**Background**

A rural ambulance service wants to get first-aid goods to bystanders before its crews arrive. It needs an electric multirotor drone that carries a closed box, sets it down and flies home. People nearby will be untrained.

**Goals**

- Carry 2 kg of goods in a cushioned box with clear room for 210 × 160 × 105 mm.
- Hover fully loaded for at least 15 minutes.
- Come down under control after any one motor fails.
- If control is lost, stop its rotors and descend by parachute, hanging level.
- Hold the box safely in flight and free it on command on the ground. A bystander then slides it out from under the standing craft.
- Give the pilot a steady picture from the horizon to straight down.
- Show the pilot which way it points.

**Constraints**

- Volume: 60 a year.
- Rotors turning, it must stay inside a 1.6 m square landing bay.
- Mass ready to fly, with an empty box: 12.5 kg at most, so that one person can lift it.
- It lands on flat ground at up to three times its weight, shared by its feet.
- It works outdoors in light rain.
- It uses the service's present battery packs: 22.2 V, 12 Ah, 130 × 75 × 62 mm, 1.2 kg. Crews change them without tools.
- Parts and making should cost no more than 7,000 dollars a craft.
- The maker is a small aircraft workshop that machines, welds, prints, cuts and bends. Its suppliers cast, forge, extrude, mould plastics and rubber, wind springs, sew, coat and make circuit boards.

The designer's answer:

**What it has to lift and survive**

1. **Loads.** My mass budget is 9.8 kg with batteries and an empty box. Aluminium plates and printed covers may bring it to about 11.2 kg, so I size for 11.2 + 2 = 13.2 kg, or 130 N. A landing at three times weight puts 3 × 130 / 4 = 97 N on each foot.

**Losing a motor inside a 1.6 m bay**

2. **Four arms, two motors on each.** Four single rotors can't hold level after one stops. Six rotors side by side can, but with 45 mm between discs only 515 mm propellers fit the bay, giving 1.25 m² of disc. Four pods with stock 660 mm propellers give 1.37 m² in a 1.37 m square. Stacking costs about a fifth of the thrust: 8 × 38 × 0.8 = 243 N remain, and 209 N under the current limit in 6, still 1.6 times the weight. With one motor dead, its partner carries 130 / 4 = 32 N of its 38 N.

3. **Direct-drive motors.** Loaded hover needs about 1.2 × 16.2 / (0.8 × 38) = 0.64 N·m from each motor, against 0.8 rated and 1.2 peak. Two 6801 bearings carry each shaft. A wave washer preloads them with 50 N, more than the 38 N thrust, so neither bearing unloads.

4. **Carbon arms.** Each is a 30 × 26 mm tube, 408 mm long, at 111 g. The same tube in aluminium weighs 194 g. Both rotors at full thrust bend it by 76 N × 414 mm at the outer clamp, which is 27 MPa. I expect its first bending mode near 48 Hz, above the 29 to 35 Hz of the hovering rotors. Full thrust takes them to about 35 × √(38 / 20) = 48 Hz, so a hard climb or a dead partner can excite it; this needs a test. Clamps at 50 and 82 mm from the centre hold the tube, and the inner one takes 76 × 418 / 32 = 990 N.

**A stiff middle under cheap covers**

5. **Two flat hub plates.** They are 2 mm 7075 aluminium, 42 mm apart, with the clamps between them. Pillars carry the floor and the box, so shell, collar and dome carry no flight loads. At 60 a year a mould for each cover would never pay, so the covers are printed in PA12; shell and dome have 1.6 mm walls.

6. **Two packs.** Hover draws about 60 A. Two packs in parallel give 24 × 0.85 / 60 h = 20 minutes. One alone, with the craft 1.2 kg lighter, draws about 60 × (12 / 13.2)^1.5 = 52 A and gives only 12. Both packs lie behind a rear door with two thumb screws, one hook-and-loop strap and two plugs that face the opening. At full thrust the motors would draw 176 A. Shared evenly, that is 88 A at each battery plug, against 45 rated and 90 peak, but two packs never share evenly: with six tenths on one, its plug would carry 106 A. So the flight controller adds up the currents that the speed controllers report and holds them to 140 A for seconds, 84 A at that plug, and to 75 A in a longer climb, 45 A at that plug. The higher limit leaves 243 × (140 / 176)^(2/3) = 209 N. How the packs really share is to be measured.

7. **Rain.** The dome's vents have troughs behind them and the collar's have sills. The hub plate drains outside the shell, and the distribution board is to be varnished.

**Holding the box in flight, letting go on the ground**

8. **A bolt across the load.** A hook on the servo's 14 mm crank would carry the box: 2.85 kg at three times weight is 84 N, or 1.2 N·m against 0.65 rated and 1.5 peak, and the servo would have to hold it all through the flight. Instead a 6 mm steel bolt passes through a lug on the lid, and the servo only slides it 19.8 mm. Friction from the hanging box is about 2 × 0.3 × 28 = 17 N, and the foam bumpers that steady the lid add some; the crank gives at least 0.65 / 0.014 = 46 N. A sensor must see the bolt home before take-off.

9. **Room underneath.** The box drops 25 mm to the ground. Its lug then clears the carrier by 12 mm, so the box slides out. Foam 10 mm thick lines it, leaving 234 × 179 × 117 mm under the temperature logger.

10. **Skids.** Four 16 mm carbon legs lean 14° down to two 12 mm carbon runners with rubber balls at their ends. A runner bends over 217 mm between ball and leg joint: 97 × 217 / 88 mm³ = 240 MPa. This is the most stressed tube in the gear.

**Coming down when control is lost**

11. **Spring launcher.** A gas mortar needs a pressure-tight tube and a new charge each time. A spring at 2.0 N/mm, cocked by 85 mm, pushes with 170 N, and only its wire rope and small cutter are spent. The bought canopy is rated for 15 kg. Two equal bridle legs run to opposite arms so that the craft hangs level.

12. **Rotors off first.** The trigger has its own cell and shuts two gates in the motor signals before it fires the cutter. No software stands between. While crews handle the craft, a pin through tube and piston blocks the spring.

**Seeing past the propellers**

13. **Camera ahead of the body.** A cranked boom carries a three-axis gimbal on four rubber mounts, the top of its head 19 mm below the lowest sweep of the blades. The camera body is about 0.13 kg; 10 mm off its axis it needs 0.013 N·m, against 0.05 rated for tilt. Tilt runs from straight down to 20° above the horizon. Roll has the same motor as tilt, and the camera balances the tilt motor about its axis. Pan turns on an upright axis and has 0.12 N·m.

14. **Coloured lamps in the pods.** Green marks front right, red front left, white the rear.

**Making**

- Laser-cut sheet: hub plates, floor, deck, carrier, gimbal plate and release link in 7075; foam, rubber pad and acrylic lenses. Lead holes in the lower hub plate and the floor get rubber edging. The boom is 5052 because it is bent.
- Milled 6061: pod halves, clamps, bridle eyes, leg sockets. One pod half serves top and bottom.
- Turned: motor parts, pillars, spring housing, release bolt, acetal piston and cap, nylon ferrules.
- Printed PA12: covers, box, skid tees, clips, gimbal arms, release frame. Undercuts cost nothing here; screws bite in pilot holes, or in metal inserts at dome, door and nose.
- Ball feet are pressed in rubber, the spring is coiled, the board is etched and populated.
- Bought: propellers, carbon tubes, stators and magnet rings, bearings, speed controllers, avionics, servo, gimbal motors, cutter, canopy, latches.

**Leads**

- Six motor leads and a lamp lead run inside each arm. Motor leads have a plug at each end, so an arm changes without soldering.
- Eight 40 A speed controllers stand on the lower hub plate, which cools them, and plug into the board below. There each has its own 30 A fuse, as a motor at full thrust draws 22 A. One fuse for all would drop the craft when it blew; one of these costs a single motor. It must blow before the packs' protection cuts both packs off.
- Leads to the roll motor, tilt motor and camera run through the hollow shafts and the arms' ducts.

**Assembly and service**

1. Build the motors, screw them to the pod halves and close these over arm and lamp.
2. Fit edging, pillars, collar, launcher band and clamps to the lower hub plate.
3. Slide the arms in to their shoulders; add controllers and board.
4. Close the hub, then pin and pinch the arms from above.
5. Add shell, floor and skid frames.
6. Fit flight controller, deck, boom, gimbal and dome, then the cocked launcher.
7. Strap in the packs, hang release and box, and fit the propellers last.

**Check against the brief**

- 2 kg payload: 209 N of thrust by calculation, with the current capped; to be flown.
- Goods room: met, 234 × 179 × 117 mm against 210 × 160 × 105.
- 15 minutes: 20 estimated; to be tested.
- One motor out: missed until the arms are stiffer, as the partner's speed can excite their bending mode. Thrust suffices, but the partner needs about 1.0 N·m, above its rated 0.8, so the pilot must land at once. To be tested, also with a shorted speed controller and its fuse.
- Parachute: canopy rating met even at the mass limit, 12.5 + 2 = 14.5 kg against 15; rotor stop, ejection, opening shock, level hang and lines near stopped blades to be tested.
- Box held in flight: not shown. The bolt shears at only 84 / (2 × 28) = 1.5 MPa, but the printed lug's strength and creep have to be worked out, and the bolt must stay home when shaken with the servo unpowered.
- Box release: clearance met at 12 mm; release under load to be tested. Safety of the bystander who takes the box: missed until the craft has the lock below.
- Camera: range met, straight down to 20° above the horizon; steadiness to be tested.
- Heading lamps: colours fitted; daylight visibility to be tested.
- 1.6 m bay: met, 1.37 m.
- 12.5 kg: 9.8 to 11.2 estimated, more with stiffer arms; to be weighed.
- Landing: runners at 240 MPa, which I can't judge until the tube's supplier states its bending strength; runners and printed tees to be drop-tested.
- Light rain: to be tested. The motors are open to it and need sealed bearings and varnished windings; the bridle's notch in the launcher cap needs a flap to keep the canopy dry.
- Packs: both fit, 75 × 126 mm stacked in a doorway of 108 × 158, and no step of the change needs a tool. The service has yet to say whether its packs have XT90 plugs.
- 60 a year: the processes need little tooling, but the workshop's hours, with 480 motors to build, have to be added up.
- 7,000 dollars: not costed; parts and labour must be priced before release. Printed covers, flat plates, stock tubes and like pod halves serve it.

Two needs are missed. At the delivery place nobody fits the safety pin or switches the motors off at the craft, so bystanders work beside a cocked launcher and unguarded propellers that only the pilot keeps still. And the arms' bending mode lies at the very speed that the rotors reach at full thrust.

The model that follows has neither of the changes that cure this, and both hold up its release:

1. Lock the landed craft: with the rotors stopped, a circuit apart from the flight controller must hold both motor gates shut and the cutter's circuit open before the bolt can free the box. The pilot lifts the lock once the camera shows everyone clear; it must be proved unable to act in flight. The circuit has to be worked out, and how it senses that the craft stands and its rotors are still.
2. Stiffen the arms until their bending mode lies clear of the rotors' 48 Hz, and of the 58 to 70 Hz at which their two blades pass the arm in a hover; this adds mass. A mode at 80 Hz takes (80 / 48)^2 = 2.8 times the stiffness, and even a solid 30 mm rod has only 2.3 times. So a wider tube has to be worked out, with the pods, clamps and hub to suit. A hard climb or a dead partner brings those passes up to 2 × 48 = 96 Hz, so the stiffer arms still have to be tested in both.

design.py (build123d, millimetres) builds the pieces and their assembly, and ends with product, the parts list, where each made piece names the folder of its shop programs. Its other words: bodies: what moves as one, the first standing still; joins: how the copies of a body hold; joints: a tree, each at 0 in the pose drawn; after: joints that move first; holds_by: the pair that keeps a setting, or hand, or load; loops: pins that close a linkage; followers: pushed along until they touch; cables: drawn only; order: each copy with the way it comes from, and how far; show: about six seconds of the product at work; comes_out: pulls right out; carries: the load of its use; yearly: how many are made in a year; spec: the ratings, loads, sizes and flows of such a product; drives: what moves each axis; tools: tool points with their payload; balances: it walks, flies, swims or balances. Part 1 of 5:

FILE: design.py
"""Medical delivery multicopter: four arms, eight coaxial rotors, a camera gimbal, a parachute and a first-aid box. +x is the nose, +y is port."""

import math
from functools import cache

from build123d import *


LOW = (Align.CENTER, Align.CENTER, Align.MIN)
HIGH = (Align.CENTER, Align.CENTER, Align.MAX)


def sin(degrees):
    return math.sin(math.radians(degrees))


def cos(degrees):
    return math.cos(math.radians(degrees))


def tan(degrees):
    return math.tan(math.radians(degrees))


def polar(radius, angle):
    return radius * cos(angle), radius * sin(angle)


def fourfold(points, start=0):
    """The points turned by start, and again by each quarter turn."""
    return [(x * cos(a) - y * sin(a), x * sin(a) + y * cos(a)) for a in range(start, start + 360, 90) for x, y in points]


def carried(place, plane):
    return Plane(place * plane.location)


def corners(x, y):
    return [(x, y), (-x, y), (-x, -y), (x, -y)]


# Holes for screws; every machine screw without a lock nut goes in with threadlocker
M25_CLEAR, M3_CLEAR, M4_CLEAR = 2.9, 3.4, 4.5
PILOT = 2.3  # for 2.9 thread-forming screws in nylon
INSERT_D, INSERT_L = 4, 6  # M3 heat-set insert
LEAD_IN, DRILL_POINT = 0.4, 118
WASHER = (7, 3.2, 0.5)  # ISO 7089 M3

# Arms: roll-wrapped carbon tube; its wall puts their first bending mode at 48 Hz, over the rotors' 29 to 35 Hz in a hover, but right at their 48 Hz at full thrust
DIAGONAL, DIHEDRAL = 1000, 4
ARM_ANGLES = {"front right": -45, "rear right": -135, "rear left": 135, "front left": 45}
ARM_D, ARM_WALL, ARM_L = 30, 2, 408
ARM_REACH = DIAGONAL / 2 / cos(DIHEDRAL)
BUSH_BORE, BUSH_L, BUSH_FLANGE = 22, 3, 1.5  # guards the leads at the tube's inner end

# Pods: two like halves clamp the arm, each carries a motor
POD_D, POD_H, POD_SPLIT, POD_FLOOR = 86, 8, 0.3, 2.5
NECK_W, NECK_START, NECK_FILLET = 48, 30, 6
SOCKET_D, SOCKET_START, SOCKET_STOP, SOCKET_END = 37, 45, 48, 78  # from the motor's axis
POD_SCREW_X, POD_SCREW_Y = (-54, -72), 20
POD_DOWEL_X, DOWEL_D, DOWEL_L = -63, 3, 8  # keeps the pod upright on the arm
POD_ROOM_D, CHANNEL_W, POD_VENT_D, POD_VENT_R = 70, 21, 18, 25.5
LENS_H, LENS_GAP, LENS_BORE, LIP_H, LIP_SPAN = 8, 8.4, 76, 1, 220  # the thickest sheet still lets the halves grip the arm
STRIP_W, STRIP_T, STRIP_SPAN = 5, 1.6, 270
ARM_ROOT = ARM_REACH - SOCKET_STOP - ARM_L

# Motors: outrunner 8108 with 36 slots and 42 poles
MOTOR_PCD, MOTOR_PILOT_D, MOTOR_PILOT_H = 35, 26, 1.5
BASE_D, STATOR_BORE, STATOR_Z, STACK, TOWER_H = 51, 48, 6, 8, 19
BASE_VENT_R, BASE_VENT_W, BASE_VENT_SPAN = 18, 8, 34
STATOR_D, YOKE_D, SLOTS, TOOTH_W, SHOE_W, SHOE_T = 81, 53, 36, 2.4, 5.4, 1.2
COIL_R, COIL_L, COIL_W, COIL_H = 33, 11, 4.4, 14
RING_BORE, RING_Z, RING_H, POLES, MAGNET_W, MAGNET_H, AIR_GAP = 84, 3, 14, 42, 4.8, 9, 0.3
BEARING_BORE, BEARING_D, BEARING_W, RACE_D, SHOULDER_D = 12, 21, 5, 14.9, 19  # 6801
BEARING_FIT = 0.01  # clearance class C3: a light press in the seats (K7), and the ground shaft (g5) slides through both by hand
BEARING_Z = (STATOR_Z - BEARING_W, STATOR_Z + STACK)
SPACER_D, SPACER_T, SLEEVE_L = 14.5, 1, STACK - 0.2  # the sleeve backs the inner rings, but leaves them room for the preload
WAVE_BORE, WAVE_T, WAVE_FITTED, WAVE_FREE, WAVES = 12.2, 0.4, 1, 1.4, 3  # preloads the bearings with 50 N, more than a rotor's thrust
CLIP_Z = BEARING_Z[0] - WAVE_FITTED - SPACER_T
BELL_Z, SEAT_Z, SEAT_D = TOWER_H + SPACER_T, 26, 32
BELL_RIM_Z = RING_Z + RING_H
BELL_INSIDE = [(SEAT_D / 2, BELL_Z), (39.5, BELL_RIM_Z + 1), (40.5, BELL_RIM_Z), (40.5, BELL_RIM_Z - 2)]
BELL_OUTSIDE = [(POD_D / 2, BELL_RIM_Z + 2), (POD_D / 2 - 1.5, BELL_RIM_Z + 3.3), (SEAT_D / 2 + 1, SEAT_Z - 3), (SEAT_D / 2, SEAT_Z)]
BELL_SPIGOT_D = RING_BORE - 0.1
BELL_VENTS, BELL_VENT_R, BELL_SPOKE, BELL_VENT_CORNER = 6, (20, 37), 6, 3.5
SHAFT_BORE, SHAFT_END, SHAFT_PRESS, SPIGOT_D, SPIGOT_H = 8, -4, 0.03, 15, 5  # head and circlip hold the shaft; the bell drives the propeller by four screws
CLIP_GROOVE_D, CLIP_GROOVE_W, CLIP_T = 11.5, 1.1, 1  # DIN 471, 12 x 1

# Propellers, 26 x 8.5 inch; the blade's plan is that of the type
PROP_D, PROP_PITCH, PROP_HUB_D, PROP_HUB_H, PROP_PCD = 660, 216, 36, 9, 23
PROP_PLATE_D, PROP_PLATE_T = 32, 2
BLADE = [(10, 24, 8, 0), (26, 25, 7, 0), (48, 33, 5.6, 1), (78, 47, 4.8, 3), (115, 56, 4.6, 4), (165, 54, 4, 3),
         (220, 45, 3.2, 1), (270, 34, 2.4, -2), (305, 24, 1.8, -5), (322, 16, 1.4, -8), (PROP_D / 2 - 0.5, 7, 1, -11)]  # radius, chord, thickness, lead
BLADE_ROOT_TWIST = {10: 0, 26: 8, 48: 19, 78: 21}
BLADE_ANGLES = {"front right": (-24, 53), "rear right": (50, 153), "rear left": (46, 135), "front left": (77, 163)}  # upper, lower; from the nose

PLATE_T, HUB_Z, HUB_GAP = 2, 432, 42  # HUB_Z is the lower plate's top
HUB_TOP = HUB_Z + HUB_GAP
HUB_D, UPPER_D, HUB_HOLE_D = 210, 182, 52
WING_W, WING_Y, TONGUE_W, TONGUE_X = 112, 151, 48, 131
UPPER_WINDOW, DRAIN_D, DRAIN_R = [(25, 14), (52, 14), (60, 33), (76, 33)], 4, 96  # fingers reach the controllers' plugs through the windows
CLAMP_R, CLAMP_T, CLAMP_W, CLAMP_SCREW_Y, CLAMP_SLIT, CLAMP_THREAD = (50, 82), 8, 44, 18.5, 1, 8
CLAMP_BORE, CLAMP_LEAD_IN, CLAMP_BOSS, CLAMP_MOUTH = ARM_D + 0.1, 0.5, (36, 5), 25  # the root clamp's boss has the shoulder that stops the arm
CLAMP_DOWEL_Y, CLAMP_DOWEL_OUT, DOWEL_HOLE = -11, 2, 3.05  # keeps the two bores in line
CLAMP_DROP = (CLAMP_R[1] - CLAMP_R[0]) / 2 * tan(DIHEDRAL)  # the bore lies so much under the root clamp's middle, and over the outer clamp's
ARM_Z = HUB_Z + HUB_GAP / 2 - sum(CLAMP_R) / 2 * tan(DIHEDRAL)
ARM_PIN_AT = CLAMP_R[0] / cos(DIHEDRAL) + ARM_D / 2 * tan(DIHEDRAL) - ARM_ROOT  # the only hole in the hub lies where the tube isn't bent
ARM_STOP = ARM_ROOT - BUSH_FLANGE - CLAMP_R[0] / cos(DIHEDRAL)  # the shoulder, along the bore from the root clamp's middle
CLAMP_SCREWS = [(r, y) for r in CLAMP_R for y in (CLAMP_SCREW_Y, -CLAMP_SCREW_Y)]
CLAMP_DOWELS = fourfold([(r, CLAMP_DOWEL_Y) for r in CLAMP_R], 45)
CABLE_Y, CABLE_SLOT, GROMMET = 95.5, (27.6, 7.6), (5.5, 8, 10.6, 1.2)  # the grommet's bore, groove, flange and lip
PHASE_R, PHASE_PITCH, PHASE_Z, PHASE_TURN, LAMP_LEAD_Y = 28.5, 3.5, 2.8, (22, 27), -9  # the leads of motors and lamps
MR30_SIZE, MR30_GRIP, MR30_CUP = (5.3, 12.6), (8, 12), 4  # their connectors: section, lengths of plug and socket
CUSHION_D, CUSHION_T, CUSHION_NOTCH = 27.5, 10, 2.2  # closed-cell foam that holds the sockets and keeps rain out of the arm
ESC_R, ESC_Y, ESC_SIZE, ESC_SCREW_R, ESC_SOCKET_Z, ESC_LEAD_Z = 68, 6.5, (40, 10, 24), (54, 82), 16, 20  # on edge, in pairs
SUPPLY_AT, SUPPLY_SIZE, SUPPLY_GRIP, SUPPLY_DEPTH, SUPPLY_WINDOW = (65, 27), (14, 5.6, 12), 9, 6, (21, 10)  # XT30 (2+2)
SUPPLY_PINS = [(-4, 0, 1.8), (1, 0, 1.8), (5, 1, 0.8), (5, -1, 0.8)]  # minus, plus, signal, telemetry: place and hole
SUPPLY_SPOTS = [(SUPPLY_AT[0], side * SUPPLY_AT[1]) for side in (1, -1)]
FUSE_X, FUSE_SIZE = 50, (10, 3, 3)  # one in each controller's branch, on the board behind its socket

DOME_Z, DOME_CREASE, DOME_WALL, PRINT_PLAY = 441, 67, 1.6, 0.4
DOME_CROWN = [(HUB_D / 2, 0), (86, 36), (50, 61), (0, 70)]  # radius, height over the crease
DOME_VENT_ANGLES, DOME_VENT_Z, DOME_VENT = (-24, 24), 96, (30, 4)
BAFFLE_BACK, BAFFLE_RISE, BAFFLE_FALL = 73, 8, 10  # a trough behind each vent sheds rain outward, and air passes over its rim
HOOK_ANGLES, HOOK_Z, HOOK_W = (-160, 150, 90), 63, 6  # open upward, they carry the bridle's long leg until it is pulled
COLLAR_BORE, COLLAR_TONGUE, COLLAR_BOSS_R, COLLAR_ANGLE, DOME_SCREW_Z = 202, 13, 98.5, 22, 7
COLLAR_VENT_Y, COLLAR_VENT, COLLAR_SILL = 19, (10, 4), 3.5
COLLAR_SCREWS = fourfold([polar(COLLAR_BOSS_R, COLLAR_ANGLE)])

# Avionics under the dome
FC_PITCH, FC_W, FC_SOCKET_Z, FC_DAMPER = 45, 54, 9, (10, 12)
FC_SOCKET_PITCH, PLUG_SIZE, PLUG_DEPTH = 6.5, (5.4, 4.4, 7), 4
HARNESS_W, HARNESS_AT, HARNESS_D = 21, -6, 3.6  # a 14-way socket in the front and in the rear side
FC_Z = HUB_TOP + PLATE_T + FC_DAMPER[1]
DECK_W, DECK_T, DECK_POST_R, DECK_POST_L = 116, 1.5, 66, 40
DECK_Z = HUB_TOP + PLATE_T + DECK_POST_L
DECK_POSTS = fourfold([(DECK_POST_R, 0)], 45)
GNSS_D, GNSS_H, UNIT_R, UNIT_SCREW = 54, 16, 43, 14
UNIT_HOLES = ((0, UNIT_SCREW), (0, -UNIT_SCREW))
DECK_UNIT_HOLES = [*UNIT_HOLES, *fourfold([(UNIT_R, UNIT_SCREW), (UNIT_R, -UNIT_SCREW)], 180)[:6]]
RECEIVER_SIZE, TRIGGER_SIZE, LINK_SIZE = (22, 40, 10), (26, 46, 20), (26, 50, 12)

# Distribution board, hung parts down under the hub
BOARD_T, BOARD_REACH, BOARD_LOBE, BOARD_WAIST, BOARD_HOLE_R, BOARD_POST_L = 1.6, 74, 32, 59, 59, 10
BOARD_Z = HUB_Z - PLATE_T - BOARD_POST_L
BOARD_HOLES = fourfold([(BOARD_HOLE_R, 0)], 45)
XT90_AT, XT90_SIZE, XT90_PITCH, XT90_DEPTH, XT90_GRIP = [(-22, -13), (-22, 13)], (24.6, 20.8, 10.4), 10.9, 10, 20  # right-angle sockets that face the door
LAMP_PLUG, HARNESS_PLUG, TRIGGER_PLUG, LINK_PLUG = (18.5, 0), (4.5, 0), (0, -16), (0, 16)  # on top, under the hub's hole; the lamp's along each arm
GIMBAL_PLUG, PANEL_PLUGS = (60, 8), [(-24, 46), (-12, 50), (0, 54)]

SHELL_D, SHELL_WALL, FLOOR_Z, FLOOR_T, FLOOR_D = 184, 1.6, 262, 1.5, 216  # FLOOR_Z is the floor's top
SHELL_H = HUB_Z - PLATE_T - FLOOR_Z
RECESS, RECESS_SPAN = 2, 24
SHELL_VENT_Z, SHELL_VENT, SHELL_PORT_Z = (18, 26, 34), (22, 3), 142
SHELL_LUGS = [polar(85, a) for a in (45, 120, -120, -45)]
DOOR_SPAN, DOOR_H, DOORWAY_W, DOORWAY_H, DOOR_SCREW_ANGLE, DOOR_SCREW_Z = 96, 163, 108, 158, 42.5, 82
DOOR_TAB, DOOR_TAB_Z = (30, 9, 3), 24  # finger pull
PANEL_ANGLE, BUTTON_D, BUTTON_Z, STATUS_Z, KEY_Z = 112, 12, 142, 122, 102
FLOOR_WING, FLOOR_WING_Y, FLOOR_WINDOW = (100, 54), 184, (44, 52)
PILLAR_AT, PILLAR_D, PILLAR_THREAD = (38, 62), 8, 10
PACK_SIZE, PACK_AT, PAD_T, STRAP_W, STRAP_T = (130, 75, 62), (-6, 12), 2, 25, 1.2  # offset to balance gimbal and parachute
PACK_LEAD_Y, PACK_LEAD_Z, PACK_LEAD_BACK = -25, 34, 11.5

# Landing gear: carbon tubes
BALL_D, BALL_X, TRACK = 46, 280, 456
SKID_D, SKID_L, LEG_D, LEG_L, TUBE_WALL = 12, 530, 16, 405, 1
LEG_X, SPLAY = 40, 14
LEG_SPAN = (HUB_Z - PLATE_T - BALL_D / 2) / cos(SPLAY)  # along the leg, from the skid's axis to the hub
LEG_TOP_Y = TRACK / 2 - LEG_SPAN * sin(SPLAY)
LEG_SEAT, LEG_BOLT_END, SLEEVE_D, SLEEVE_FLATS = 5, 20, 21, 19.8
LEG_FOOT = LEG_SPAN - LEG_SEAT - LEG_L
LEG_FLANGE, LEG_FLANGE_T, LEG_SCREW, LEG_SOCKET_L = (28, 32), 8, (9.5, 11), 34
TEE_L, TEE_D, TEE_H, TEE_GUSSET = 46, (15, 19), 38, (19, 24, 8)
FERRULE_D, FERRULE_L, FERRULE_SPIGOT, FERRULE_BORE_L, BALL_FLAT = (14.5, 21), 28, (17, 27), 33.5, 20.5
BRACE_S = (FLOOR_Z - FLOOR_T - BALL_D / 2) / cos(SPLAY)
BRACE_Y = TRACK / 2 - BRACE_S * sin(SPLAY)
BRACE_DROP, BRACE_H, BRACE_PAD = 14, 18, (40, 28, 8)
RING_WALL, LUG_L, LUG_SCREW, LUG_JAWS, RING_SLIT = 3, 10.5, 6.5, (4, 10), 2  # slit clamps
CLIP_H = 12
WHIP_S, WHIP_OFFSET, WHIP_D, WHIP_L = 290, 18, 6, 76
ROD_CLIP_S, ROD_OFFSET, ROD_D, ROD_S = (128, 203), 30, 7, (18, 243)
BRACKET_S, BRACKET_PLATE, BRACKET_RING_H, RADIO_SIZE, RADIO_SCREWS = 170, (96, 2.5, 48), 24, (42, 14, 84), (-40, -90)
RADIO_BACK, RADIO_Z = 1 - RADIO_SIZE[1] / 2, -(BRACKET_PLATE[2] + RADIO_SIZE[2] + 1) / 2
RADIO_HOLES = tuple((0, RADIO_Z - z) for z in RADIO_SCREWS)
RANGE_Y, RANGE_SIZE, RANGE_SCREW = 128, (36, 20, 14), 14

# Parachute launcher
CHUTE_Y, CHUTE_D, CHUTE_Z, CHUTE_L, CHUTE_SCREW_X = 165, 52, 88, 172, 11.5
CHUTE_LEAD_IN, CHUTE_LEAD_ANGLE, CHUTE_RIM_R, CHUTE_BLEND_R = 1.5, 15, 0.2, 2  # the mouth leads the cap's O-ring in, with both edges rounded, to ISO 3601-2
HOUSING_D, HOUSING_BORE, HOUSING_FLOOR, HOUSING_CONE, HOUSING_SPIGOT = 35, 31, 12, 10, 10
HOUSING_FOOT, HOUSING_SEAM = (36.5, 14, 2), (52, 0.8, 0.4)  # collar: diameter, height, ramp; seam: height, width, depth
AIR_D, AIR_ANGLES, AIR_Z = 8, (90, 135, 180), (22, 42, 62)  # 450 mm2 let air in behind the piston
SPRING_D, SPRING_WIRE, SPRING_L, SPRING_FREE, SPRING_COILS = 28, 2.5, 90, 175, 12
PISTON_D, PISTON_H, PISTON_FLOOR, PISTON_SPIGOT, CANOPY_L = 49.4, 22, 4, (22, 6), 139.5
PISTON_CUP_D, CANOPY_TAIL = PISTON_D - 6, 12
CUTTER_D, CUTTER_L, CUTTER_NOSE, CUTTER_Z = 8, 30, 5, 6.5  # lies across the housing's floor, and the line passes its eye
LINE_D, LINE_STOP, LINE_STUD, LINE_HOLE, NUT_ROOM = 1.5, (8, 3), (-8, 2), 3.2, 13
TETHER_D, TETHER_R, TETHER_TURNS, TETHER_ANGLE, TETHER_HOLE, KNOT = 2, 8.5, 3, -35, 2.5, (4.5, 3.5)  # stops the piston after its stroke, and keeps the spring in
SAFETY_D, SAFETY_L, SAFETY_HOLE, SAFETY_RING, SAFETY_BALL, SAFETY_Z = 4, 55, 4.2, (20, 1.5), 0.45, 7  # on the ground the pin goes through tube and piston
SAFETY_STOW = (33, 5, 8, 54)  # in flight it rides in the band's foot: place, height, diameter and length of the boss
CAP_T, CAP_SKIRT_D, CAP_SKIRT, CAP_WALL, CAP_NOTCH, CAP_CORD = 5.5, 49.5, 6, 3.4, 8, (6, 2)  # a loop of cord is its grip, and ties it to the canopy
CAP_GROOVE_D, CAP_GROOVE_W, CAP_RING_CORD = 46.3, 2.8, 2  # O-ring 46 x 2, greased and squeezed 7.5%: it holds the cap with about 25 N and is no seal
BRIDLE_D, BRIDLE_R, BRIDLE_ARMS = 3, 120, (1, 3)  # two legs of equal length to opposite arms, so that the craft hangs level
EYE_T, EYE_RING_D, EYE_D, EYE_Z, EYE_RIM, EYE_LUG, EYE_SCREW_Y = 8, 38, 8, 25, 4, (26, 5, 7), 22  # the lug's reach, upper and lower jaw
BAND_H, BAND_FOOT, BAND_SCREWS = 14, (28, 26, 10), [(-8, 42), (8, 42)]
MAST_Z, MAST_AT, MAST_H, PUCK_D, PUCK_H, PUCK_SCREW = 500, (-46, 15), 52, 40, 11, 12

# Nose and gimbal
NOSE_X, NOSE_SIZE, NOSE_CAMERA, NOSE_CAMERA_Z = 119, (24, 48, 44), 19, 26
NOSE_LEAD_X = NOSE_X - 5
NOSE_SCREWS = [(NOSE_X + x, y) for x, y in corners(6.5, 17)]
BOOM_T, BOOM_ROOT, BOOM_KNEE, BOOM_DROP, BOOM_SLOPE, BOOM_BEND = 3, 106, 140, 27, 60, 3
BOOM_HEAD, BOOM_CORNER, BOOM_WINDOW = (80, 92), 26, 40
PAN_X, GIMBAL_DAMPER, DAMPER_PITCH = 202, (15, 25), 48
GIMBAL_PLATE_W, DRIVER_SIZE, DRIVER_SCREW = 88, (28, 68, 9), 29  # the driver
BOOM_Z = HUB_Z - PLATE_T - BOOM_T
PAN_Z = BOOM_Z - BOOM_DROP - GIMBAL_DAMPER[1] - PLATE_T
PAN_MOTOR, TILT_MOTOR, GIMBAL_PCD, GIMBAL_BORE = (46, 24), (35, 22), 19, 7  # diameter and height
GIMBAL_ARM_T, GIMBAL_ARM_W, GIMBAL_DUCT = 12, 24, (7, 6)
PAN_ARM, ROLL_ARM = (66, 84, 40), (31, 62, 30)  # reach, drop, bend radius; the camera balances the tilt motor about the roll axis
ROLL_X, ROLL_Z = PAN_X - PAN_ARM[0], PAN_Z - PAN_MOTOR[1] - PAN_ARM[1]
TILT_X = ROLL_X + TILT_MOTOR[1] + ROLL_ARM[1]
GIMBAL_SCREWS = fourfold([(GIMBAL_PCD / 2, 0)], 45)
CASE_SIZE, CASE_DOWN, CASE_WALL, CASE_BACK, CASE_CORNER, BEZEL, WINDOW, COVER_T = (52, 62, 42), 34, 2, 4, 5, (40, 34, 4), (35, 29, 2), 2
CASE_SCREWS = [(x, y + CASE_SIZE[1] / 2 - CASE_DOWN) for x, y in corners(21.5, 26.5)]
CAMERA_SIZE, LENS_D, CAMERA_SCREW = (34, 42, 35), 28, 12

# Box and its release
BOX_SIZE, BOX_Z, BOX_WALL, BOX_CORNER, LID_H = (258, 203, 145.5), 26.5, 1.6, 3, 26
LID_Z = BOX_Z + BOX_SIZE[2]
TRIM_T, TRIM_H, TRIM_LIP = 1.5, 18, 2.5
LID_LIP, LID_PLAY, LID_RIB, LID_RIB_AT, LINER_T, LINER_H = 5, 0.5, 18.8, (38, 80), 10, 136
GASKET_T, PATCH_T, LID_STOP = 4, 3, (38, 45, 12, 3.5)  # the lip squeezes the gasket by a quarter; four stops on the lid set the eye level with the bolt
LATCH_Z, HOOK_RISE, LATCH_STUDS, LATCH_SET, CATCH_HOLES = 156, 19.5, (-10, -28), 1, [(8, -5.5), (8, 5.5)]
LATCH_W, LATCH_T, LATCH_BASE_L, LATCH_PIN, LATCH_PIVOT_Z, LATCH_OPEN = 20, 1, 33, 3, 7, 130  # toggle latch 60 x 20
LEVER_W, LEVER_R, LEVER_TAIL, BAIL_PIVOT, BAIL_WIRE, BAIL_OPEN, CATCH_SIZE = 13, 5.5, -38, (-6, 5), 2.5, 150, (12.4, 10)  # shut, the bail lies 2 past the lever's rivet
LATCH_PAD, LOGGER_SIZE = (1.4, 16, 30), (56, 34, 12)  # the rear latch and the logger
CARRIER_Z, CARRIER_SPINE, CARRIER_BAR_W, CARRIER_SLOT, BUMPER = 202, (-123, 47, -23, 24), 18, (-76, 44, 18), (16, 6)  # the lid squeezes the foam bumpers by a third
POST_L, POST_STUD = FLOOR_Z - FLOOR_T - CARRIER_Z - PLATE_T, 9
BOLT_D, BOLT_Z, BOLT_TIP, BOLT_L, BOLT_HEAD, BOLT_NOSE, BOLT_PIN_X, BOLT_FLAT = 6, 208.5, 14.5, 66.5, (8, 12), (2, 5), -46, 3
LUG_T, LUG_W, LUG_TIP, LUG_R, LUG_EYE, LUG_PLAY = 12, 32, 2, 7, 7, 0.5  # a wedge both ways, which finds its slot from 5 aside; set down, it clears the carrier by 12
GUIDE_D, GUIDE_W, GUIDE_X, SENSOR_X, SENSOR_SIZE, SENSOR_GAP = 6.4, 12, (-38.5, 17), 9.5, (4, 20), 0.5  # the sensor sees the bolt only when it is home
CRANK, CRANK_ANGLE, LINK_L, LINK_W, LINK_T, PIVOT_D, PIVOT_L = 14, 45, 26, 8, 2.5, 4, 3
BOLT_STROKE = 2 * CRANK * sin(CRANK_ANGLE)
LINK_SLOPE = math.degrees(math.asin(CRANK * (1 - cos(CRANK_ANGLE)) / LINK_L))
CRANK_PIN_X, CRANK_PIN_Z = BOLT_PIN_X - LINK_L * cos(LINK_SLOPE), BOLT_Z + LINK_L * sin(LINK_SLOPE)
SERVO_CASE, SERVO_MIDDLE, SERVO_TOP, SERVO_EAR_T, SERVO_HORN = (40.4, 20, 36.7), -10.1, 10, 2.5, (12.1, 16.6)  # standard servo, from its axis and its ears
SERVO_EARS = [(SERVO_MIDDLE + x, y) for x, y in corners(49.5 / 2, 10 / 2)]
SERVO_AT = (CRANK_PIN_X - CRANK * sin(CRANK_ANGLE), SERVO_HORN[1] - BOLT_FLAT, BOLT_Z + CRANK)
FRAME_T, FRAME_BASE, FRAME_OPENING, FRAME_SCREWS = 3, (-121, 28, -22, 23), (-108, GUIDE_X[0], -30, 6), [(22, -14), (22, 14), (-30, 14), (-114, -14)]


# ---- standard parts

def screw(d, length, head_d, head_h, dome, key):
    with BuildPart() as part:
        Cylinder(head_d / 2, head_h, align=LOW)
        fillet(part.edges().sort_by(Axis.Z)[-1], dome)
        Cylinder(d / 2, length, align=HIGH)
        chamfer(part.edges().sort_by(Axis.Z)[0], 0.12 * d)
        with BuildSketch(Plane.XY.offset(head_h)):
            RegularPolygon(key / 2, 6, major_radius=False)
        extrude(amount=-0.55 * head_h, mode=Mode.SUBTRACT)
    return part.part


@cache
def make_cap_screw(d, length):
    head, key = {2.5: (4.5, 2), 3: (5.5, 2.5)}[d]  # ISO 4762
    return screw(d, length, head, d, 0.3, key)


@cache
def make_button_screw(d, length):
    head, key = {2.5: (4.7, 1.5), 3: (5.7, 2), 4: (7.6, 2.5)}[d]  # ISO 7380
    return screw(d, length, head, 0.55 * d, 0.45 * d, key)


@cache
def make_tapping_screw(length):
    with BuildPart() as part:
        with BuildSketch(Plane.XZ):
            Polygon((0, -length), (0.3, -length), (1.45, 2.3 - length), (1.45, 0), (2.75, 0), (2.75, 1.4), (1.8, 2.4), (0, 2.4), align=None)
        revolve(axis=Axis.Z)
        with Locations((0, 0, 2.4)):
            Box(2.8, 0.6, 1.2, align=HIGH, mode=Mode.SUBTRACT)
            Box(0.6, 2.8, 1.2, align=HIGH, mode=Mode.SUBTRACT)
    return part.part


@cache
def make_lock_nut(d):
    flats, body, high = {3: (5.5, 2.4, 4), 4: (7, 3.2, 5)}[d]  # ISO 10511
    with BuildPart() as part:
        with BuildSketch():
            RegularPolygon(flats / 2, 6, major_radius=False)
        extrude(amount=body)
        Cylinder(0.47 * flats, high, align=LOW)
        Hole(d / 2)
    return part.part


@cache
def make_sleeve(outer, bore, length):
    with BuildPart() as part:
        Cylinder(outer / 2, length, align=LOW)
        Hole(bore / 2)
    return part.part


@cache
def make_insert():
    with BuildPart() as part:
        Cylinder(INSERT_D / 2, INSERT_L, align=HIGH)
        Hole(3 / 2)
    return part.part


@cache
def make_dowel():
    with BuildPart() as part:
        Cylinder(DOWEL_D / 2, DOWEL_L, align=LOW)
        chamfer(part.edges().sort_by(Axis.Z)[0], 0.3)
        with Locations((0, 0, DOWEL_L)):  # the grooves raise this half
            Cylinder(DOWEL_D / 2 + 0.04, DOWEL_L / 2, align=HIGH)
    return part.part


@cache
def make_thumb_screw():
    with BuildPart() as part:
        Cylinder(3 / 2, 8, align=HIGH)
        Cylinder(3, 5, align=LOW)
        with Locations((0, 0, 5)):
            Cylinder(6, 2.5, align=LOW)
        chamfer(part.edges().sort_by(Axis.Z)[-1], 0.4)
    return part.part


@cache
def make_pivot_screw():
    with BuildPart() as part:
        add(screw(PIVOT_D - 0.03, PIVOT_L, 7, 3, 0.3, 2))
        Cylinder(3 / 2, PIVOT_L + 4, align=HIGH)
    return part.part


@cache
def make_damper(d, high):
    with BuildPart() as part:
        with BuildSketch(Plane.XZ):
            with BuildLine():
                Polyline((0.4 * d, 1.5), (0.4 * d, 0), (0, 0), (0, high), (0.4 * d, high), (0.4 * d, high - 1.5))
                ThreePointArc((0.4 * d, high - 1.5), (d / 2, high / 2), (0.4 * d, 1.5))
            make_face()
        revolve(axis=Axis.Z)
        with Locations((0, 0, 0), (0, 0, high - 5)):
            Cylinder(3 / 2, 5, align=LOW, mode=Mode.SUBTRACT)
    return part.part


@cache
def make_grommet(panel):
    bore, groove, flange, lip = GROMMET
    with BuildPart() as part:
        with Locations((0, 0, -lip), (0, 0, panel)):
            Cylinder(flange / 2, lip, align=LOW)
        Cylinder(groove / 2, panel, align=LOW)
        Hole(bore / 2)
    return part.part


@cache
def make_cable_bush():
    bore, groove, flange, lip = GROMMET
    with BuildPart() as part:
        Cylinder(flange / 2, lip, align=LOW)
        Cylinder(groove / 2 + 0.2, PLATE_T - 0.2, align=HIGH)
        Hole(bore / 2)
    return part.part


@cache
def make_slot_edging(panel, long, wide):
    """Rubber strip round a slot, or round a hole if that is as long as wide."""
    with BuildPart() as part:
        for start, high, grow, mode in ((-1, 1, 1.4, Mode.ADD), (panel, 1, 1.4, Mode.ADD), (0, panel, 0, Mode.ADD), (-1, panel + 2, -1.6, Mode.SUBTRACT)):
            with BuildSketch(Plane.XY.offset(start)):
                SlotOverall(long + grow, wide + grow) if long > wide else Circle((wide + grow) / 2)
            extrude(amount=high, mode=mode)
    return part.part


def keyed(long, wide, axis):
    """A connector's section, with two corners cut so that it goes in one way only."""
    with BuildSketch() as sketch:
        Rectangle(long, wide)
        chamfer(sketch.vertices().group_by(axis)[0], 1)
    return sketch.sketch


def phase_nose(grow=0):
    with BuildSketch() as sketch:
        offset(keyed(*MR30_SIZE, Axis.X), grow - 0.6, kind=Kind.INTERSECTION)
    return sketch.sketch


@cache
def make_phase_connector(socket):
    """MR30: plug and socket meet at z = 0, and the leads are soldered into cups at the far ends."""
    length, side = MR30_GRIP[socket], 1 if socket else -1
    with BuildPart() as part:
        extrude(keyed(*MR30_SIZE, Axis.X), amount=side * length)
        extrude(phase_nose(0 if socket else 0.02), amount=5.5 if socket else 5, mode=Mode.SUBTRACT if socket else Mode.ADD)
        with Locations((0, 0, side * length)), GridLocations(0, PHASE_PITCH, 1, 3):
            Cylinder(1.4, 2 * MR30_CUP, mode=Mode.SUBTRACT)
    return part.part


def supply_nose(grow=0):
    with BuildSketch() as sketch:
        offset(keyed(*SUPPLY_SIZE[:2], Axis.X), grow - 0.6, kind=Kind.INTERSECTION)
    return sketch.sketch


@cache
def make_supply_socket():
    """XT30 (2+2), upright on the board."""
    with BuildPart() as part:
        extrude(keyed(*SUPPLY_SIZE[:2], Axis.X), amount=SUPPLY_SIZE[2])
        with BuildSketch(Plane.XY.offset(SUPPLY_SIZE[2])):
            add(supply_nose())
        extrude(amount=-SUPPLY_DEPTH - 0.5, mode=Mode.SUBTRACT)
        for x, y, hole in SUPPLY_PINS:
            with Locations((x, y)):
                Cylinder(hole / 2 - 0.1, BOARD_T + 1, align=HIGH)
    return part.part


@cache
def make_supply_plug():
    with BuildPart() as part:
        extrude(keyed(*SUPPLY_SIZE[:2], Axis.X), amount=SUPPLY_GRIP)
        extrude(supply_nose(0.02), amount=-SUPPLY_DEPTH)
    return part.part


@cache
def make_branch_fuse():
    with BuildPart() as part:
        Box(*FUSE_SIZE, align=LOW)
    return part.part


@cache
def make_lead_plug(wide, lead):
    with BuildPart() as part:
        extrude(keyed(wide + 0.04, PLUG_SIZE[1] + 0.04, Axis.Y), amount=PLUG_SIZE[2])
        Hole(lead / 2 + 0.1)
    return part.part


@cache
def make_unit(size, holes):
    """A cased electronic unit, with M3 holes underneath."""
    with BuildPart() as part:
        with BuildSketch():
            RectangleRounded(size[0], size[1], 2.5)
        extrude(amount=size[2])
        chamfer(part.edges().group_by(Axis.Z)[-1], 1)
        with Locations(*holes):
            Cylinder(3 / 2, 6, align=LOW, mode=Mode.SUBTRACT)
    return part.part


# ---- motors and propellers

@cache
def make_motor_base():
    with BuildPart() as part:
        Cylinder(MOTOR_PILOT_D / 2 - 0.025, MOTOR_PILOT_H, align=HIGH)
        Cylinder(BASE_D / 2, STATOR_Z, align=LOW)
        Cylinder(STATOR_BORE / 2 - 0.025, STATOR_Z + STACK, align=LOW)
        chamfer(part.edges().filter_by(GeomType.CIRCLE).group_by(Axis.Z)[-1], LEAD_IN)
        Cylinder(MOTOR_PILOT_D / 2, TOWER_H, align=LOW)
        Hole(SHOULDER_D / 2)
        with Locations((0, 0, BEARING_Z[0] + BEARING_W)):
            Cylinder((BEARING_D - BEARING_FIT) / 2, TOWER_H, align=HIGH, mode=Mode.SUBTRACT)
        with Locations((0, 0, BEARING_Z[1])):
            Cylinder((BEARING_D - BEARING_FIT) / 2, TOWER_H, align=LOW, mode=Mode.SUBTRACT)
        rims = part.edges().filter_by(GeomType.CIRCLE).group_by(Axis.Z)
        chamfer(rims[0] + rims[-1], LEAD_IN)
        extrude(base_vents(), amount=TOWER_H, mode=Mode.SUBTRACT)
        with PolarLocations(MOTOR_PCD / 2, 4, 45):
            Hole(4 / 2)
    return part.part


def base_vents():
    with BuildSketch() as sketch:
        for angle in range(0, 360, 90):
            with BuildLine(mode=Mode.PRIVATE):
                arc = CenterArc((0, 0), BASE_VENT_R, angle - BASE_VENT_SPAN / 2, BASE_VENT_SPAN)
            SlotArc(arc, BASE_VENT_W)
    return sketch.sketch


@cache
def make_stator():
    with BuildPart() as part:
        with BuildSketch(Plane.XY.offset(STATOR_Z)):
            Circle(YOKE_D / 2)
            with PolarLocations((STATOR_D + YOKE_D) / 4 - 0.5, SLOTS):
                Rectangle((STATOR_D - YOKE_D) / 2, TOOTH_W)
            with PolarLocations(STATOR_D / 2 - SHOE_T / 2 - 0.1, SLOTS):
                Rectangle(SHOE_T, SHOE_W)
            Circle(STATOR_BORE / 2, mode=Mode.SUBTRACT)
        extrude(amount=STACK)
        with Locations((0, 0, STATOR_Z + STACK / 2)), PolarLocations(COIL_R, SLOTS):
            Box(COIL_L, COIL_W, COIL_H)
    return part.part


@cache
def make_magnet_ring():
    face = STATOR_D / 2 + AIR_GAP
    with BuildPart() as part:
        with Locations((0, 0, RING_Z)):
            Cylinder(POD_D / 2, RING_H, align=LOW)
        Hole(RING_BORE / 2)
        with Locations((0, 0, STATOR_Z + STACK / 2)), PolarLocations((face + RING_BORE / 2) / 2 + 0.1, POLES):
            Box(RING_BORE / 2 - face + 0.2, MAGNET_W, MAGNET_H)
    return part.part


def bell_vents():
    with BuildSketch() as sketch:
        Circle(BELL_VENT_R[1])
        Circle(BELL_VENT_R[0], mode=Mode.SUBTRACT)
        with PolarLocations(POD_D / 4, BELL_VENTS):
            Rectangle(POD_D / 2, BELL_SPOKE, mode=Mode.SUBTRACT)
        fillet(sketch.vertices(), BELL_VENT_CORNER)
    return sketch.sketch


@cache
def make_motor_bell():
    bore, spigot_z = BEARING_BORE / 2, BELL_INSIDE[-1][1]
    with BuildPart() as part:
        with BuildSketch(Plane.XZ):
            Polygon((bore, BELL_Z), *BELL_INSIDE, (BELL_SPIGOT_D / 2 - LEAD_IN, spigot_z), (BELL_SPIGOT_D / 2, spigot_z + LEAD_IN), (BELL_SPIGOT_D / 2, BELL_RIM_Z),
                    (POD_D / 2, BELL_RIM_Z), *BELL_OUTSIDE, (bore + LEAD_IN, SEAT_Z), (bore, SEAT_Z - LEAD_IN), align=None)
        revolve(axis=Axis.Z)
        extrude(bell_vents(), amount=SEAT_Z, mode=Mode.SUBTRACT)
        with PolarLocations(PROP_PCD / 2, 4, 45):
            Hole(3 / 2)
    return part.part


@cache
def make_motor_shaft():
    with BuildPart() as part:
        with Locations((0, 0, SHAFT_END)):
            Cylinder((BEARING_BORE - BEARING_FIT) / 2, SEAT_Z - SHAFT_END, align=LOW)
        with Locations((0, 0, SEAT_Z)):
            Cylinder((BEARING_BORE + SHAFT_PRESS) / 2, SEAT_Z - BELL_Z, align=HIGH)
            Cylinder(SPIGOT_D / 2 - 0.025, SPIGOT_H, align=LOW)
        rims = part.edges().filter_by(GeomType.CIRCLE).sort_by(Axis.Z)
        chamfer([rims[0], rims[-1]], LEAD_IN)
        with BuildSketch(Plane.XY.offset(CLIP_Z)):
            Circle(SPIGOT_D / 2)
            Circle(CLIP_GROOVE_D / 2, mode=Mode.SUBTRACT)
        extrude(amount=-CLIP_GROOVE_W, mode=Mode.SUBTRACT)
        Hole(SHAFT_BORE / 2)
    return part.part


def make_bearing_spacer():
    return make_sleeve(SPACER_D, BEARING_BORE + 0.1, SPACER_T)


def make_bearing_sleeve():
    return make_sleeve(SPACER_D, BEARING_BORE + 0.1, SLEEVE_L)


@cache
def make_wave_washer():
    """At its free height, about the middle of its room."""
    rise = (WAVE_FREE - WAVE_T) / 2
    edges = [Edge.make_spline([Vector(*polar(d / 2, a), rise * cos(WAVES * a) - WAVE_T / 2) for a in range(0, 360, 15)], periodic=True) for d in (WAVE_BORE, SPACER_D)]
    with BuildPart() as part:
        extrude(Face.make_surface_from_curves(*edges), amount=WAVE_T, dir=(0, 0, 1))
    return part.part


@cache
def make_bearing_outer_ring():
    with BuildPart() as part:
        Cylinder(BEARING_D / 2, BEARING_W, align=LOW)
        chamfer(part.edges().filter_by(GeomType.CIRCLE), 0.3)
        Hole(RACE_D / 2 + 0.05)
    return part.part


@cache
def make_circlip():
    with BuildPart() as part:
        with BuildSketch():
            with Locations((0, 0.4)):
                Circle(CLIP_GROOVE_D / 2 + 1.4)
            with Locations((-3.3, -6.3), (3.3, -6.3)):
                Circle(1.7)
                Circle(0.8, mode=Mode.SUBTRACT)
            Circle(CLIP_GROOVE_D / 2, mode=Mode.SUBTRACT)
            Rectangle(3.3, CLIP_GROOVE_D, align=(Align.CENTER, Align.MAX), mode=Mode.SUBTRACT)
        extrude(amount=CLIP_T)
    return part.part


def aerofoil(radius, chord, thick, lead, hand):
    """A blade's section across X; hand 1 leads with +y, and lifts when it turns anticlockwise."""
    twist = BLADE_ROOT_TWIST.get(radius, math.degrees(math.atan(PROP_PITCH / (2 * math.pi * radius))))
    camber = 0.04 * chord * min(1, (radius - BLADE[0][0]) / 70)
    shape = [(1, 0.1), (0.8, 0.45), (0.55, 0.85), (0.3, 1), (0.12, 0.83), (0.03, 0.48)]  # share of chord, share of thickness
    points = []
    for along, across in [*shape, (0, 0), *((a, -t) for a, t in reversed(shape))]:
        u, v = (0.5 - along) * chord + lead, camber * 4 * along * (1 - along) + across * thick / 2
        points.append(Vector(radius, hand * (u * cos(twist) - v * sin(twist)), u * sin(twist) + v * cos(twist)))
    return Face(Wire([Edge.make_spline(points, parameters=list(range(len(points)))), Edge.make_line(points[-1], points[0])]))


@cache
def make_propeller(hand):
    with BuildPart() as blade:
        loft([aerofoil(*row, hand) for row in BLADE])
    with BuildPart() as part:
        Cylinder(PROP_HUB_D / 2, PROP_HUB_H)
        with PolarLocations(0, 2):
            add(blade.part)
        Hole(SPIGOT_D / 2)
        with PolarLocations(PROP_PCD / 2, 4, 45):
            Hole(3.2 / 2)
    return part.part


@cache
def make_propeller_plate():
    with BuildPart() as part:
        with BuildSketch():
            Circle(PROP_PLATE_D / 2)
            Circle(SHAFT_BORE / 2, mode=Mode.SUBTRACT)
            with PolarLocations(PROP_PCD / 2, 4, 45):
                Circle(M3_CLEAR / 2, mode=Mode.SUBTRACT)
        extrude(amount=PROP_PLATE_T)
    return part.part


# ---- pods and arms

def sector(inner, outer, span, middle=0):
    with BuildSketch() as sketch:
        with BuildLine():
            a = CenterArc((0, 0), outer, middle - span / 2, span)
            b = CenterArc((0, 0), inner, middle - span / 2, span)
            Line(a @ 0, b @ 0)
            Line(a @ 1, b @ 1)
        make_face()
    return sketch.sketch


def pod_outline():
    with BuildSketch() as sketch:
        Circle(POD_D / 2)
        Rectangle(SOCKET_END, NECK_W, align=(Align.MAX, Align.CENTER))
        fillet(sketch.vertices().group_by(Axis.X)[1], NECK_FILLET)
    return sketch.sketch


def pod_room():
    with BuildSketch() as sketch:
        Circle(POD_ROOM_D / 2)
        Rectangle(SOCKET_END, CHANNEL_W, align=(Align.MAX, Align.CENTER))
    return sketch.sketch


@cache
def make_pod_half():
    socket_plane = Plane.YZ.offset(-SOCKET_END)
    with BuildPart() as part:
        extrude(pod_outline(), amount=POD_H)
        with BuildSketch(socket_plane):
            Circle(SOCKET_D / 2)
        extrude(amount=SOCKET_END - SOCKET_START)
        split(bisect_by=Plane.XY.offset(POD_SPLIT))
        with Locations((-NECK_START, 0, 0)):  # seat of the lens
            Box(POD_D, POD_D + 2, LENS_GAP, align=(Align.MIN, Align.CENTER, Align.CENTER), mode=Mode.SUBTRACT)
        with BuildSketch(Plane.XY.offset(LENS_GAP / 2)):
            Rectangle(2 * SOCKET_END, POD_D)
            Rectangle(2 * SOCKET_END, NECK_W, mode=Mode.SUBTRACT)
        extrude(amount=-LENS_GAP, mode=Mode.SUBTRACT)
        with BuildSketch(Plane.XY.offset(LENS_GAP / 2)):  # lip that centres the lens
            add(sector(POD_ROOM_D / 2, LENS_BORE / 2 - 0.2, LIP_SPAN))
        extrude(amount=-LIP_H)
        extrude(pod_room(), amount=POD_H - POD_FLOOR, mode=Mode.SUBTRACT)
        with BuildSketch(socket_plane):
            Circle(ARM_D / 2)
        extrude(amount=SOCKET_END - SOCKET_STOP, mode=Mode.SUBTRACT)
        Hole(MOTOR_PILOT_D / 2)
        with PolarLocations(MOTOR_PCD / 2, 4, 45):
            Hole(M4_CLEAR / 2)
        with PolarLocations(POD_VENT_R, 4):
            Hole(POD_VENT_D / 2)
        with Locations(*[(x, POD_SCREW_Y) for x in POD_SCREW_X]):
            Hole(M3_CLEAR / 2)
        with Locations(*[(x, -POD_SCREW_Y) for x in POD_SCREW_X], (POD_DOWEL_X, 0)):
            Hole(3 / 2)
    return part.part


@cache
def make_lamp_lens():
    with BuildPart() as part:
        with BuildSketch():
            Circle(POD_D / 2)
            Circle(LENS_BORE / 2, mode=Mode.SUBTRACT)
            Rectangle(POD_D, NECK_W + 0.6, align=(Align.MAX, Align.CENTER), mode=Mode.SUBTRACT)
        extrude(amount=LENS_H)
    return part.part


@cache
def make_lamp_strip():
    with BuildPart() as part:
        extrude(sector(LENS_BORE / 2 - STRIP_T, LENS_BORE / 2, STRIP_SPAN), amount=STRIP_W / 2, both=True)
    return part.part


@cache
def make_arm():
    with BuildPart() as part:
        with BuildSketch(Plane.YZ):
            Circle(ARM_D / 2)
            Circle(ARM_D / 2 - ARM_WALL, mode=Mode.SUBTRACT)
        extrude(amount=ARM_L)
        with Locations((ARM_L + SOCKET_STOP + POD_DOWEL_X, 0, 0)):
            Hole(3.1 / 2)
        with Locations((ARM_PIN_AT, 0, 0)):
            Cylinder(M3_CLEAR / 2, ARM_D, align=LOW, mode=Mode.SUBTRACT)
    return part.part


@cache
def make_arm_bush():
    with BuildPart() as part:
        Cylinder(ARM_D / 2 - 0.25, BUSH_FLANGE, align=HIGH)
        Cylinder(ARM_D / 2 - ARM_WALL - 0.1, BUSH_L, align=LOW)
        chamfer(part.edges().sort_by(Axis.Z)[-1], LEAD_IN)
        Hole(BUSH_BORE / 2)
        chamfer(part.edges().group_by(Axis.Z)[0].sort_by(SortBy.RADIUS)[0], 1)
    return part.part


@cache
def make_socket_cushion():
    with BuildPart() as part:
        with BuildSketch():
            Circle(CUSHION_D / 2)
            Rectangle(2 * PHASE_Z + MR30_SIZE[0], MR30_SIZE[1], mode=Mode.SUBTRACT)
            with Locations((0, LAMP_LEAD_Y / 2)):  # the lamp's lead is pushed into this notch
                SlotCenterToCenter(-LAMP_LEAD_Y, CUSHION_NOTCH, rotation=90, mode=Mode.SUBTRACT)
        extrude(amount=CUSHION_T)
    return part.part


def clamp_axis(root):
    """The arm's axis at a clamp's middle; z points outward."""
    return Pos(0, 0, -CLAMP_DROP if root else CLAMP_DROP) * Rot(0, 90 - DIHEDRAL, 0)


@cache
def make_arm_clamp(root):
    bore, face = CLAMP_BORE / 2, CLAMP_T / 2
    with BuildPart() as part:
        Box(CLAMP_T, CLAMP_W, HUB_GAP)
        if root:
            with Locations(Pos(-face, 0, -CLAMP_DROP) * Rot(0, 90, 0)):
                Cylinder(CLAMP_BOSS[0] / 2, CLAMP_BOSS[1], align=HIGH)
        with Locations(clamp_axis(root)):
            Hole((CLAMP_MOUTH if root else CLAMP_BORE) / 2)
            with Locations((0, 0, ARM_STOP)):
                Cylinder(bore, CLAMP_W, align=LOW, mode=Mode.SUBTRACT)
        with Locations(Pos(face, 0, (-CLAMP_DROP if root else CLAMP_DROP) + face * tan(DIHEDRAL)) * Rot(0, 90, 0)):  # lead-in
            Cone(bore - CLAMP_LEAD_IN, bore + CLAMP_LEAD_IN, 2 * CLAMP_LEAD_IN, align=HIGH, mode=Mode.SUBTRACT)
        with Locations((0, CLAMP_W / 2, 0)):
            Box(CLAMP_W, CLAMP_W, CLAMP_SLIT, mode=Mode.SUBTRACT)
        with Locations((0, CLAMP_SCREW_Y, 0)):  # the long screw passes the upper jaw and draws the slit shut
            Cylinder(M3_CLEAR / 2, HUB_GAP, align=LOW, mode=Mode.SUBTRACT)
            Cylinder(3 / 2, HUB_GAP, align=HIGH, mode=Mode.SUBTRACT)
        if root:
            Cylinder(3 / 2, HUB_GAP, align=LOW, mode=Mode.SUBTRACT)  # a screw here pins the tube
        for end in (0, 180):
            with Locations(Rot(0, end, 0) * Pos(0, -CLAMP_SCREW_Y, HUB_GAP / 2)):
                add(blind_thread(3, CLAMP_THREAD), mode=Mode.SUBTRACT)
        with Locations((0, CLAMP_DOWEL_Y, -HUB_GAP / 2)):
            Cylinder(DOWEL_D / 2, DOWEL_L - CLAMP_DOWEL_OUT, align=LOW, mode=Mode.SUBTRACT)
    return part.part


def eye_outline():
    """Seen along the arm."""
    reach, upper, lower = EYE_LUG
    with BuildSketch() as sketch:
        Circle(EYE_RING_D / 2)
        with Locations((0, EYE_Z)):
            Circle(EYE_D / 2 + EYE_RIM)
        make_hull()
        with Locations((0, (upper - lower) / 2)):
            Rectangle(reach, upper + lower, align=(Align.MIN, Align.CENTER))
    return sketch.sketch


@cache
def make_bridle_eye():
    """A slit collar on the arm; the bridle's spliced loop lies in its eye."""
    with BuildPart() as part:
        extrude(eye_outline(), amount=EYE_T / 2, both=True)
        Hole(CLAMP_BORE / 2)
        with Locations((0, EYE_Z)):
            Hole(EYE_D / 2)
        rims = part.edges().filter_by(GeomType.CIRCLE)
        chamfer(rims.filter_by(lambda rim: abs(rim.radius - EYE_D / 2) < 0.01), 1)
        chamfer(part.edges().filter_by(GeomType.CIRCLE).filter_by(lambda rim: abs(rim.radius - CLAMP_BORE / 2) < 0.01), CLAMP_LEAD_IN)
        Box(EYE_RING_D, CLAMP_SLIT, EYE_T, align=(Align.MIN, Align.CENTER, Align.CENTER), mode=Mode.SUBTRACT)
        with Locations(Pos(EYE_SCREW_Y, 0, 0) * Rot(-90, 0, 0)):
            Cylinder(M3_CLEAR / 2, EYE_LUG[1], align=LOW, mode=Mode.SUBTRACT)
            Cylinder(3 / 2, EYE_LUG[2], align=HIGH, mode=Mode.SUBTRACT)
    return part.part


def blind_thread(d, depth):
    """A tapped hole down from z = 0, with three pitches of drilled hole and the drill's point under it."""
    pitch = {3: 0.5, 4: 0.7}[d]
    core, end = (d - pitch) / 2, depth + 3 * pitch
    with BuildPart() as part:
        with BuildSketch(Plane.XZ):
            Polygon((0, 0), (0, -end - core / tan(70)), (core, -end), (core, -depth), (d / 2, -depth), (d / 2, 0), align=None)
        revolve(axis=Axis.Z)
    return part.part


# ---- hub

LEG_SCREWS = [(x + u, y + v) for x, y in corners(LEG_X, LEG_TOP_Y) for u, v in corners(*LEG_SCREW)]
ESC_SCREWS = fourfold([(r, y) for r in ESC_SCREW_R for y in (ESC_Y, -ESC_Y)])

BAND_HOLES = [(x, y - CHUTE_Y) for x, y in BAND_SCREWS]


@cache
def make_lower_hub_plate():
    with BuildPart() as part:
        with BuildSketch() as plan:
            Circle(HUB_D / 2)
            RectangleRounded(WING_W, 2 * WING_Y, 6)
            RectangleRounded(TONGUE_X, TONGUE_W, 3, align=(Align.MIN, Align.CENTER))
            fillet([v for v in plan.vertices() if abs(math.hypot(v.X, v.Y) - HUB_D / 2) < 0.01], 10)
            with Locations((0, CHUTE_Y), (0, -CHUTE_Y)):
                Circle(CHUTE_D / 2 + 1, mode=Mode.SUBTRACT)
            Circle(HUB_HOLE_D / 2, mode=Mode.SUBTRACT)
            with Locations((0, CABLE_Y), (0, -CABLE_Y)):
                SlotOverall(*CABLE_SLOT, mode=Mode.SUBTRACT)
            for angle in range(0, 360, 90):
                with Locations(Rot(0, 0, angle)), Locations(*SUPPLY_SPOTS):
                    SlotOverall(*SUPPLY_WINDOW, mode=Mode.SUBTRACT)
            with PolarLocations(DRAIN_R, 4, 45):  # outside the shell, and clear of the board
                Circle(DRAIN_D / 2, mode=Mode.SUBTRACT)
            with Locations(*CLAMP_DOWELS):
                Circle(DOWEL_HOLE / 2, mode=Mode.SUBTRACT)
            with Locations(*fourfold(CLAMP_SCREWS, 45), *ESC_SCREWS, *BOARD_HOLES, *COLLAR_SCREWS, *LEG_SCREWS, *NOSE_SCREWS, *BAND_HOLES):
                Circle(M3_CLEAR / 2, mode=Mode.SUBTRACT)
            with Locations(*corners(*PILLAR_AT)):
                Circle(M4_CLEAR / 2, mode=Mode.SUBTRACT)
            with Locations((NOSE_LEAD_X, 0), (CABLE_Y, 0)):
                Circle(GROMMET[1] / 2, mode=Mode.SUBTRACT)
        extrude(amount=PLATE_T)
    return part.part


@cache
def make_upper_hub_plate():
    with BuildSketch() as window:
        Polygon(*[(x, -y) for x, y in UPPER_WINDOW], *reversed(UPPER_WINDOW), align=None)
        fillet(window.vertices(), 5)
    with BuildPart() as part:
        with BuildSketch():
            Circle(UPPER_D / 2)
            with Locations(*fourfold([*CLAMP_SCREWS, (CLAMP_R[0], 0)], 45), *DECK_POSTS, *corners(FC_PITCH / 2, FC_PITCH / 2)):
                Circle(M3_CLEAR / 2, mode=Mode.SUBTRACT)
            with PolarLocations(0, 4):
                add(window.sketch, mode=Mode.SUBTRACT)
        extrude(amount=PLATE_T)
    return part.part


def arm_notches(z, down):
    """Room for the four arms, open downward or upward, in a piece whose origin lies at height z."""
    with BuildPart() as part:
        for angle in ARM_ANGLES.values():
            with BuildSketch(carried(Pos(0, 0, ARM_Z - z) * Rot(0, 0, angle) * Rot(0, -DIHEDRAL, 0), Plane.YZ.offset(HUB_D / 2 - 12))):
                with Locations((0, -ARM_D / 2 if down else ARM_D / 2)):
                    SlotCenterToCenter(ARM_D, ARM_D + 1.2, rotation=90)
            extrude(amount=20)
    return part.part


@cache
def make_collar():
    high, tongue = DOME_Z - HUB_Z, HUB_D / 2 - DOME_WALL - PRINT_PLAY
    with BuildPart() as part:
        Cylinder(tongue, high + COLLAR_TONGUE, align=LOW)
        chamfer(part.edges().sort_by(Axis.Z)[-1], 0.8)
        Cylinder(HUB_D / 2, high, align=LOW)
        Hole(COLLAR_BORE / 2)
        with PolarLocations(COLLAR_BOSS_R, 4, COLLAR_ANGLE):
            Box(8, 9, high + COLLAR_TONGUE - 1, align=LOW)
            Cylinder(PILOT / 2, 10, align=LOW, mode=Mode.SUBTRACT)
        with PolarLocations(tongue, 4, COLLAR_ANGLE), Locations(Pos(0, 0, high + DOME_SCREW_Z) * Rot(0, 90, 0)):
            Cylinder(INSERT_D / 2, 20, mode=Mode.SUBTRACT)
        with PolarLocations(HUB_D / 2, 4), Locations((0, COLLAR_VENT_Y, COLLAR_SILL), (0, -COLLAR_VENT_Y, COLLAR_SILL)):
            Box(16, *COLLAR_VENT, align=LOW, mode=Mode.SUBTRACT)
        add(arm_notches(HUB_Z, False), mode=Mode.SUBTRACT)
    return part.part


def dome_body(wall):
    """The solid dome, smaller all round by wall."""
    crown = [(r * (1 - wall / DOME_CROWN[0][0]), DOME_CREASE + z * (1 - wall / DOME_CROWN[-1][1]) - wall / 4) for r, z in DOME_CROWN]
    with BuildPart() as part:
        with BuildSketch(Plane.XZ):
            with BuildLine():
                Polyline(crown[-1], (0, 0), (crown[0][0], 0), crown[0])
                Spline(*crown, tangents=(polar(1, 108), (-1, 0)))
            make_face()
        revolve(axis=Axis.Z)
    return part.part


@cache
def make_dome():
    long, high = DOME_VENT
    troughs = [Rot(0, 0, angle) * Pos(HUB_D / 2 - 12, 0, DOME_VENT_Z - high / 2) * Rot(0, BAFFLE_FALL, 0) for angle in DOME_VENT_ANGLES]
    reach, bridle = HUB_D / 2 - 12 - BAFFLE_BACK, HUB_D / 2 + BRIDLE_D / 2 + 0.3
    with BuildPart() as baffles:
        with Locations(*troughs):
            with Locations((0, 0, -DOME_WALL)):
                Box(2 * reach, long + 2 * DOME_WALL + 1, BAFFLE_RISE + DOME_WALL, align=LOW)
            Box(2 * (reach - DOME_WALL), long + 1, 2 * BAFFLE_RISE, align=LOW, mode=Mode.SUBTRACT)
        add(dome_body(DOME_WALL / 2), mode=Mode.INTERSECT)
    with BuildPart() as part:
        add(dome_body(0))
        add(dome_body(DOME_WALL), mode=Mode.SUBTRACT)
        add(arm_notches(DOME_Z, True), mode=Mode.SUBTRACT)
        with PolarLocations(HUB_D / 2, 4, COLLAR_ANGLE), Locations(Pos(0, 0, DOME_SCREW_Z) * Rot(0, 90, 0)):
            Cylinder(M3_CLEAR / 2, 10, mode=Mode.SUBTRACT)
        for angle in DOME_VENT_ANGLES:
            with BuildSketch(carried(Pos(0, 0, DOME_VENT_Z) * Rot(0, 0, angle), Plane.YZ.offset(70))):
                SlotOverall(*DOME_VENT)
            extrude(amount=35, mode=Mode.SUBTRACT)
        add(baffles.part)
        with BuildSketch(*[carried(Rot(0, 0, angle) * Pos(bridle, 0, HOOK_Z), Plane.XZ) for angle in HOOK_ANGLES]):
            Polygon((-2.6, -7), (3.4, -3), (3.4, 3), (1.7, 3), (1.7, -1.7), (-2.6, -1.7), align=None)
        extrude(amount=HOOK_W / 2, both=True)
    return part.part


ESC_SOCKET = Pos(-ESC_SIZE[0] / 2, 0, ESC_SOCKET_Z) * Location(Plane.YZ)  # its MR30, in the inner end; z points in


@cache
def make_speed_controller():
    with BuildPart() as part:
        with BuildSketch():
            RectangleRounded(*ESC_SIZE[:2], 1.5)
        extrude(amount=ESC_SIZE[2])
        with Locations(*[(r - ESC_R, 0) for r in ESC_SCREW_R]):
            Cylinder(3 / 2, 6, align=LOW, mode=Mode.SUBTRACT)
        with Locations(*[(0, side * ESC_SIZE[1] / 2, z) for side in (1, -1) for z in (3, 7, 11, 15)]):  # cooling grooves
            Box(ESC_SIZE[0], 2.4, 1.6, mode=Mode.SUBTRACT)
        with BuildSketch(Plane(ESC_SOCKET)):
            add(phase_nose())
        extrude(amount=5.5, mode=Mode.SUBTRACT)
    return part.part


def controller_socket(angle, along):
    """The floor of a socket in one of the four sides, so far from the side's middle; z points out."""
    return Rot(0, 0, angle) * Location(Plane.YZ.offset(FC_W / 2 - PLUG_DEPTH)) * Pos(along, FC_SOCKET_Z, 0)


HARNESS_SOCKETS = [controller_socket(angle, HARNESS_AT) for angle in (0, 180)]
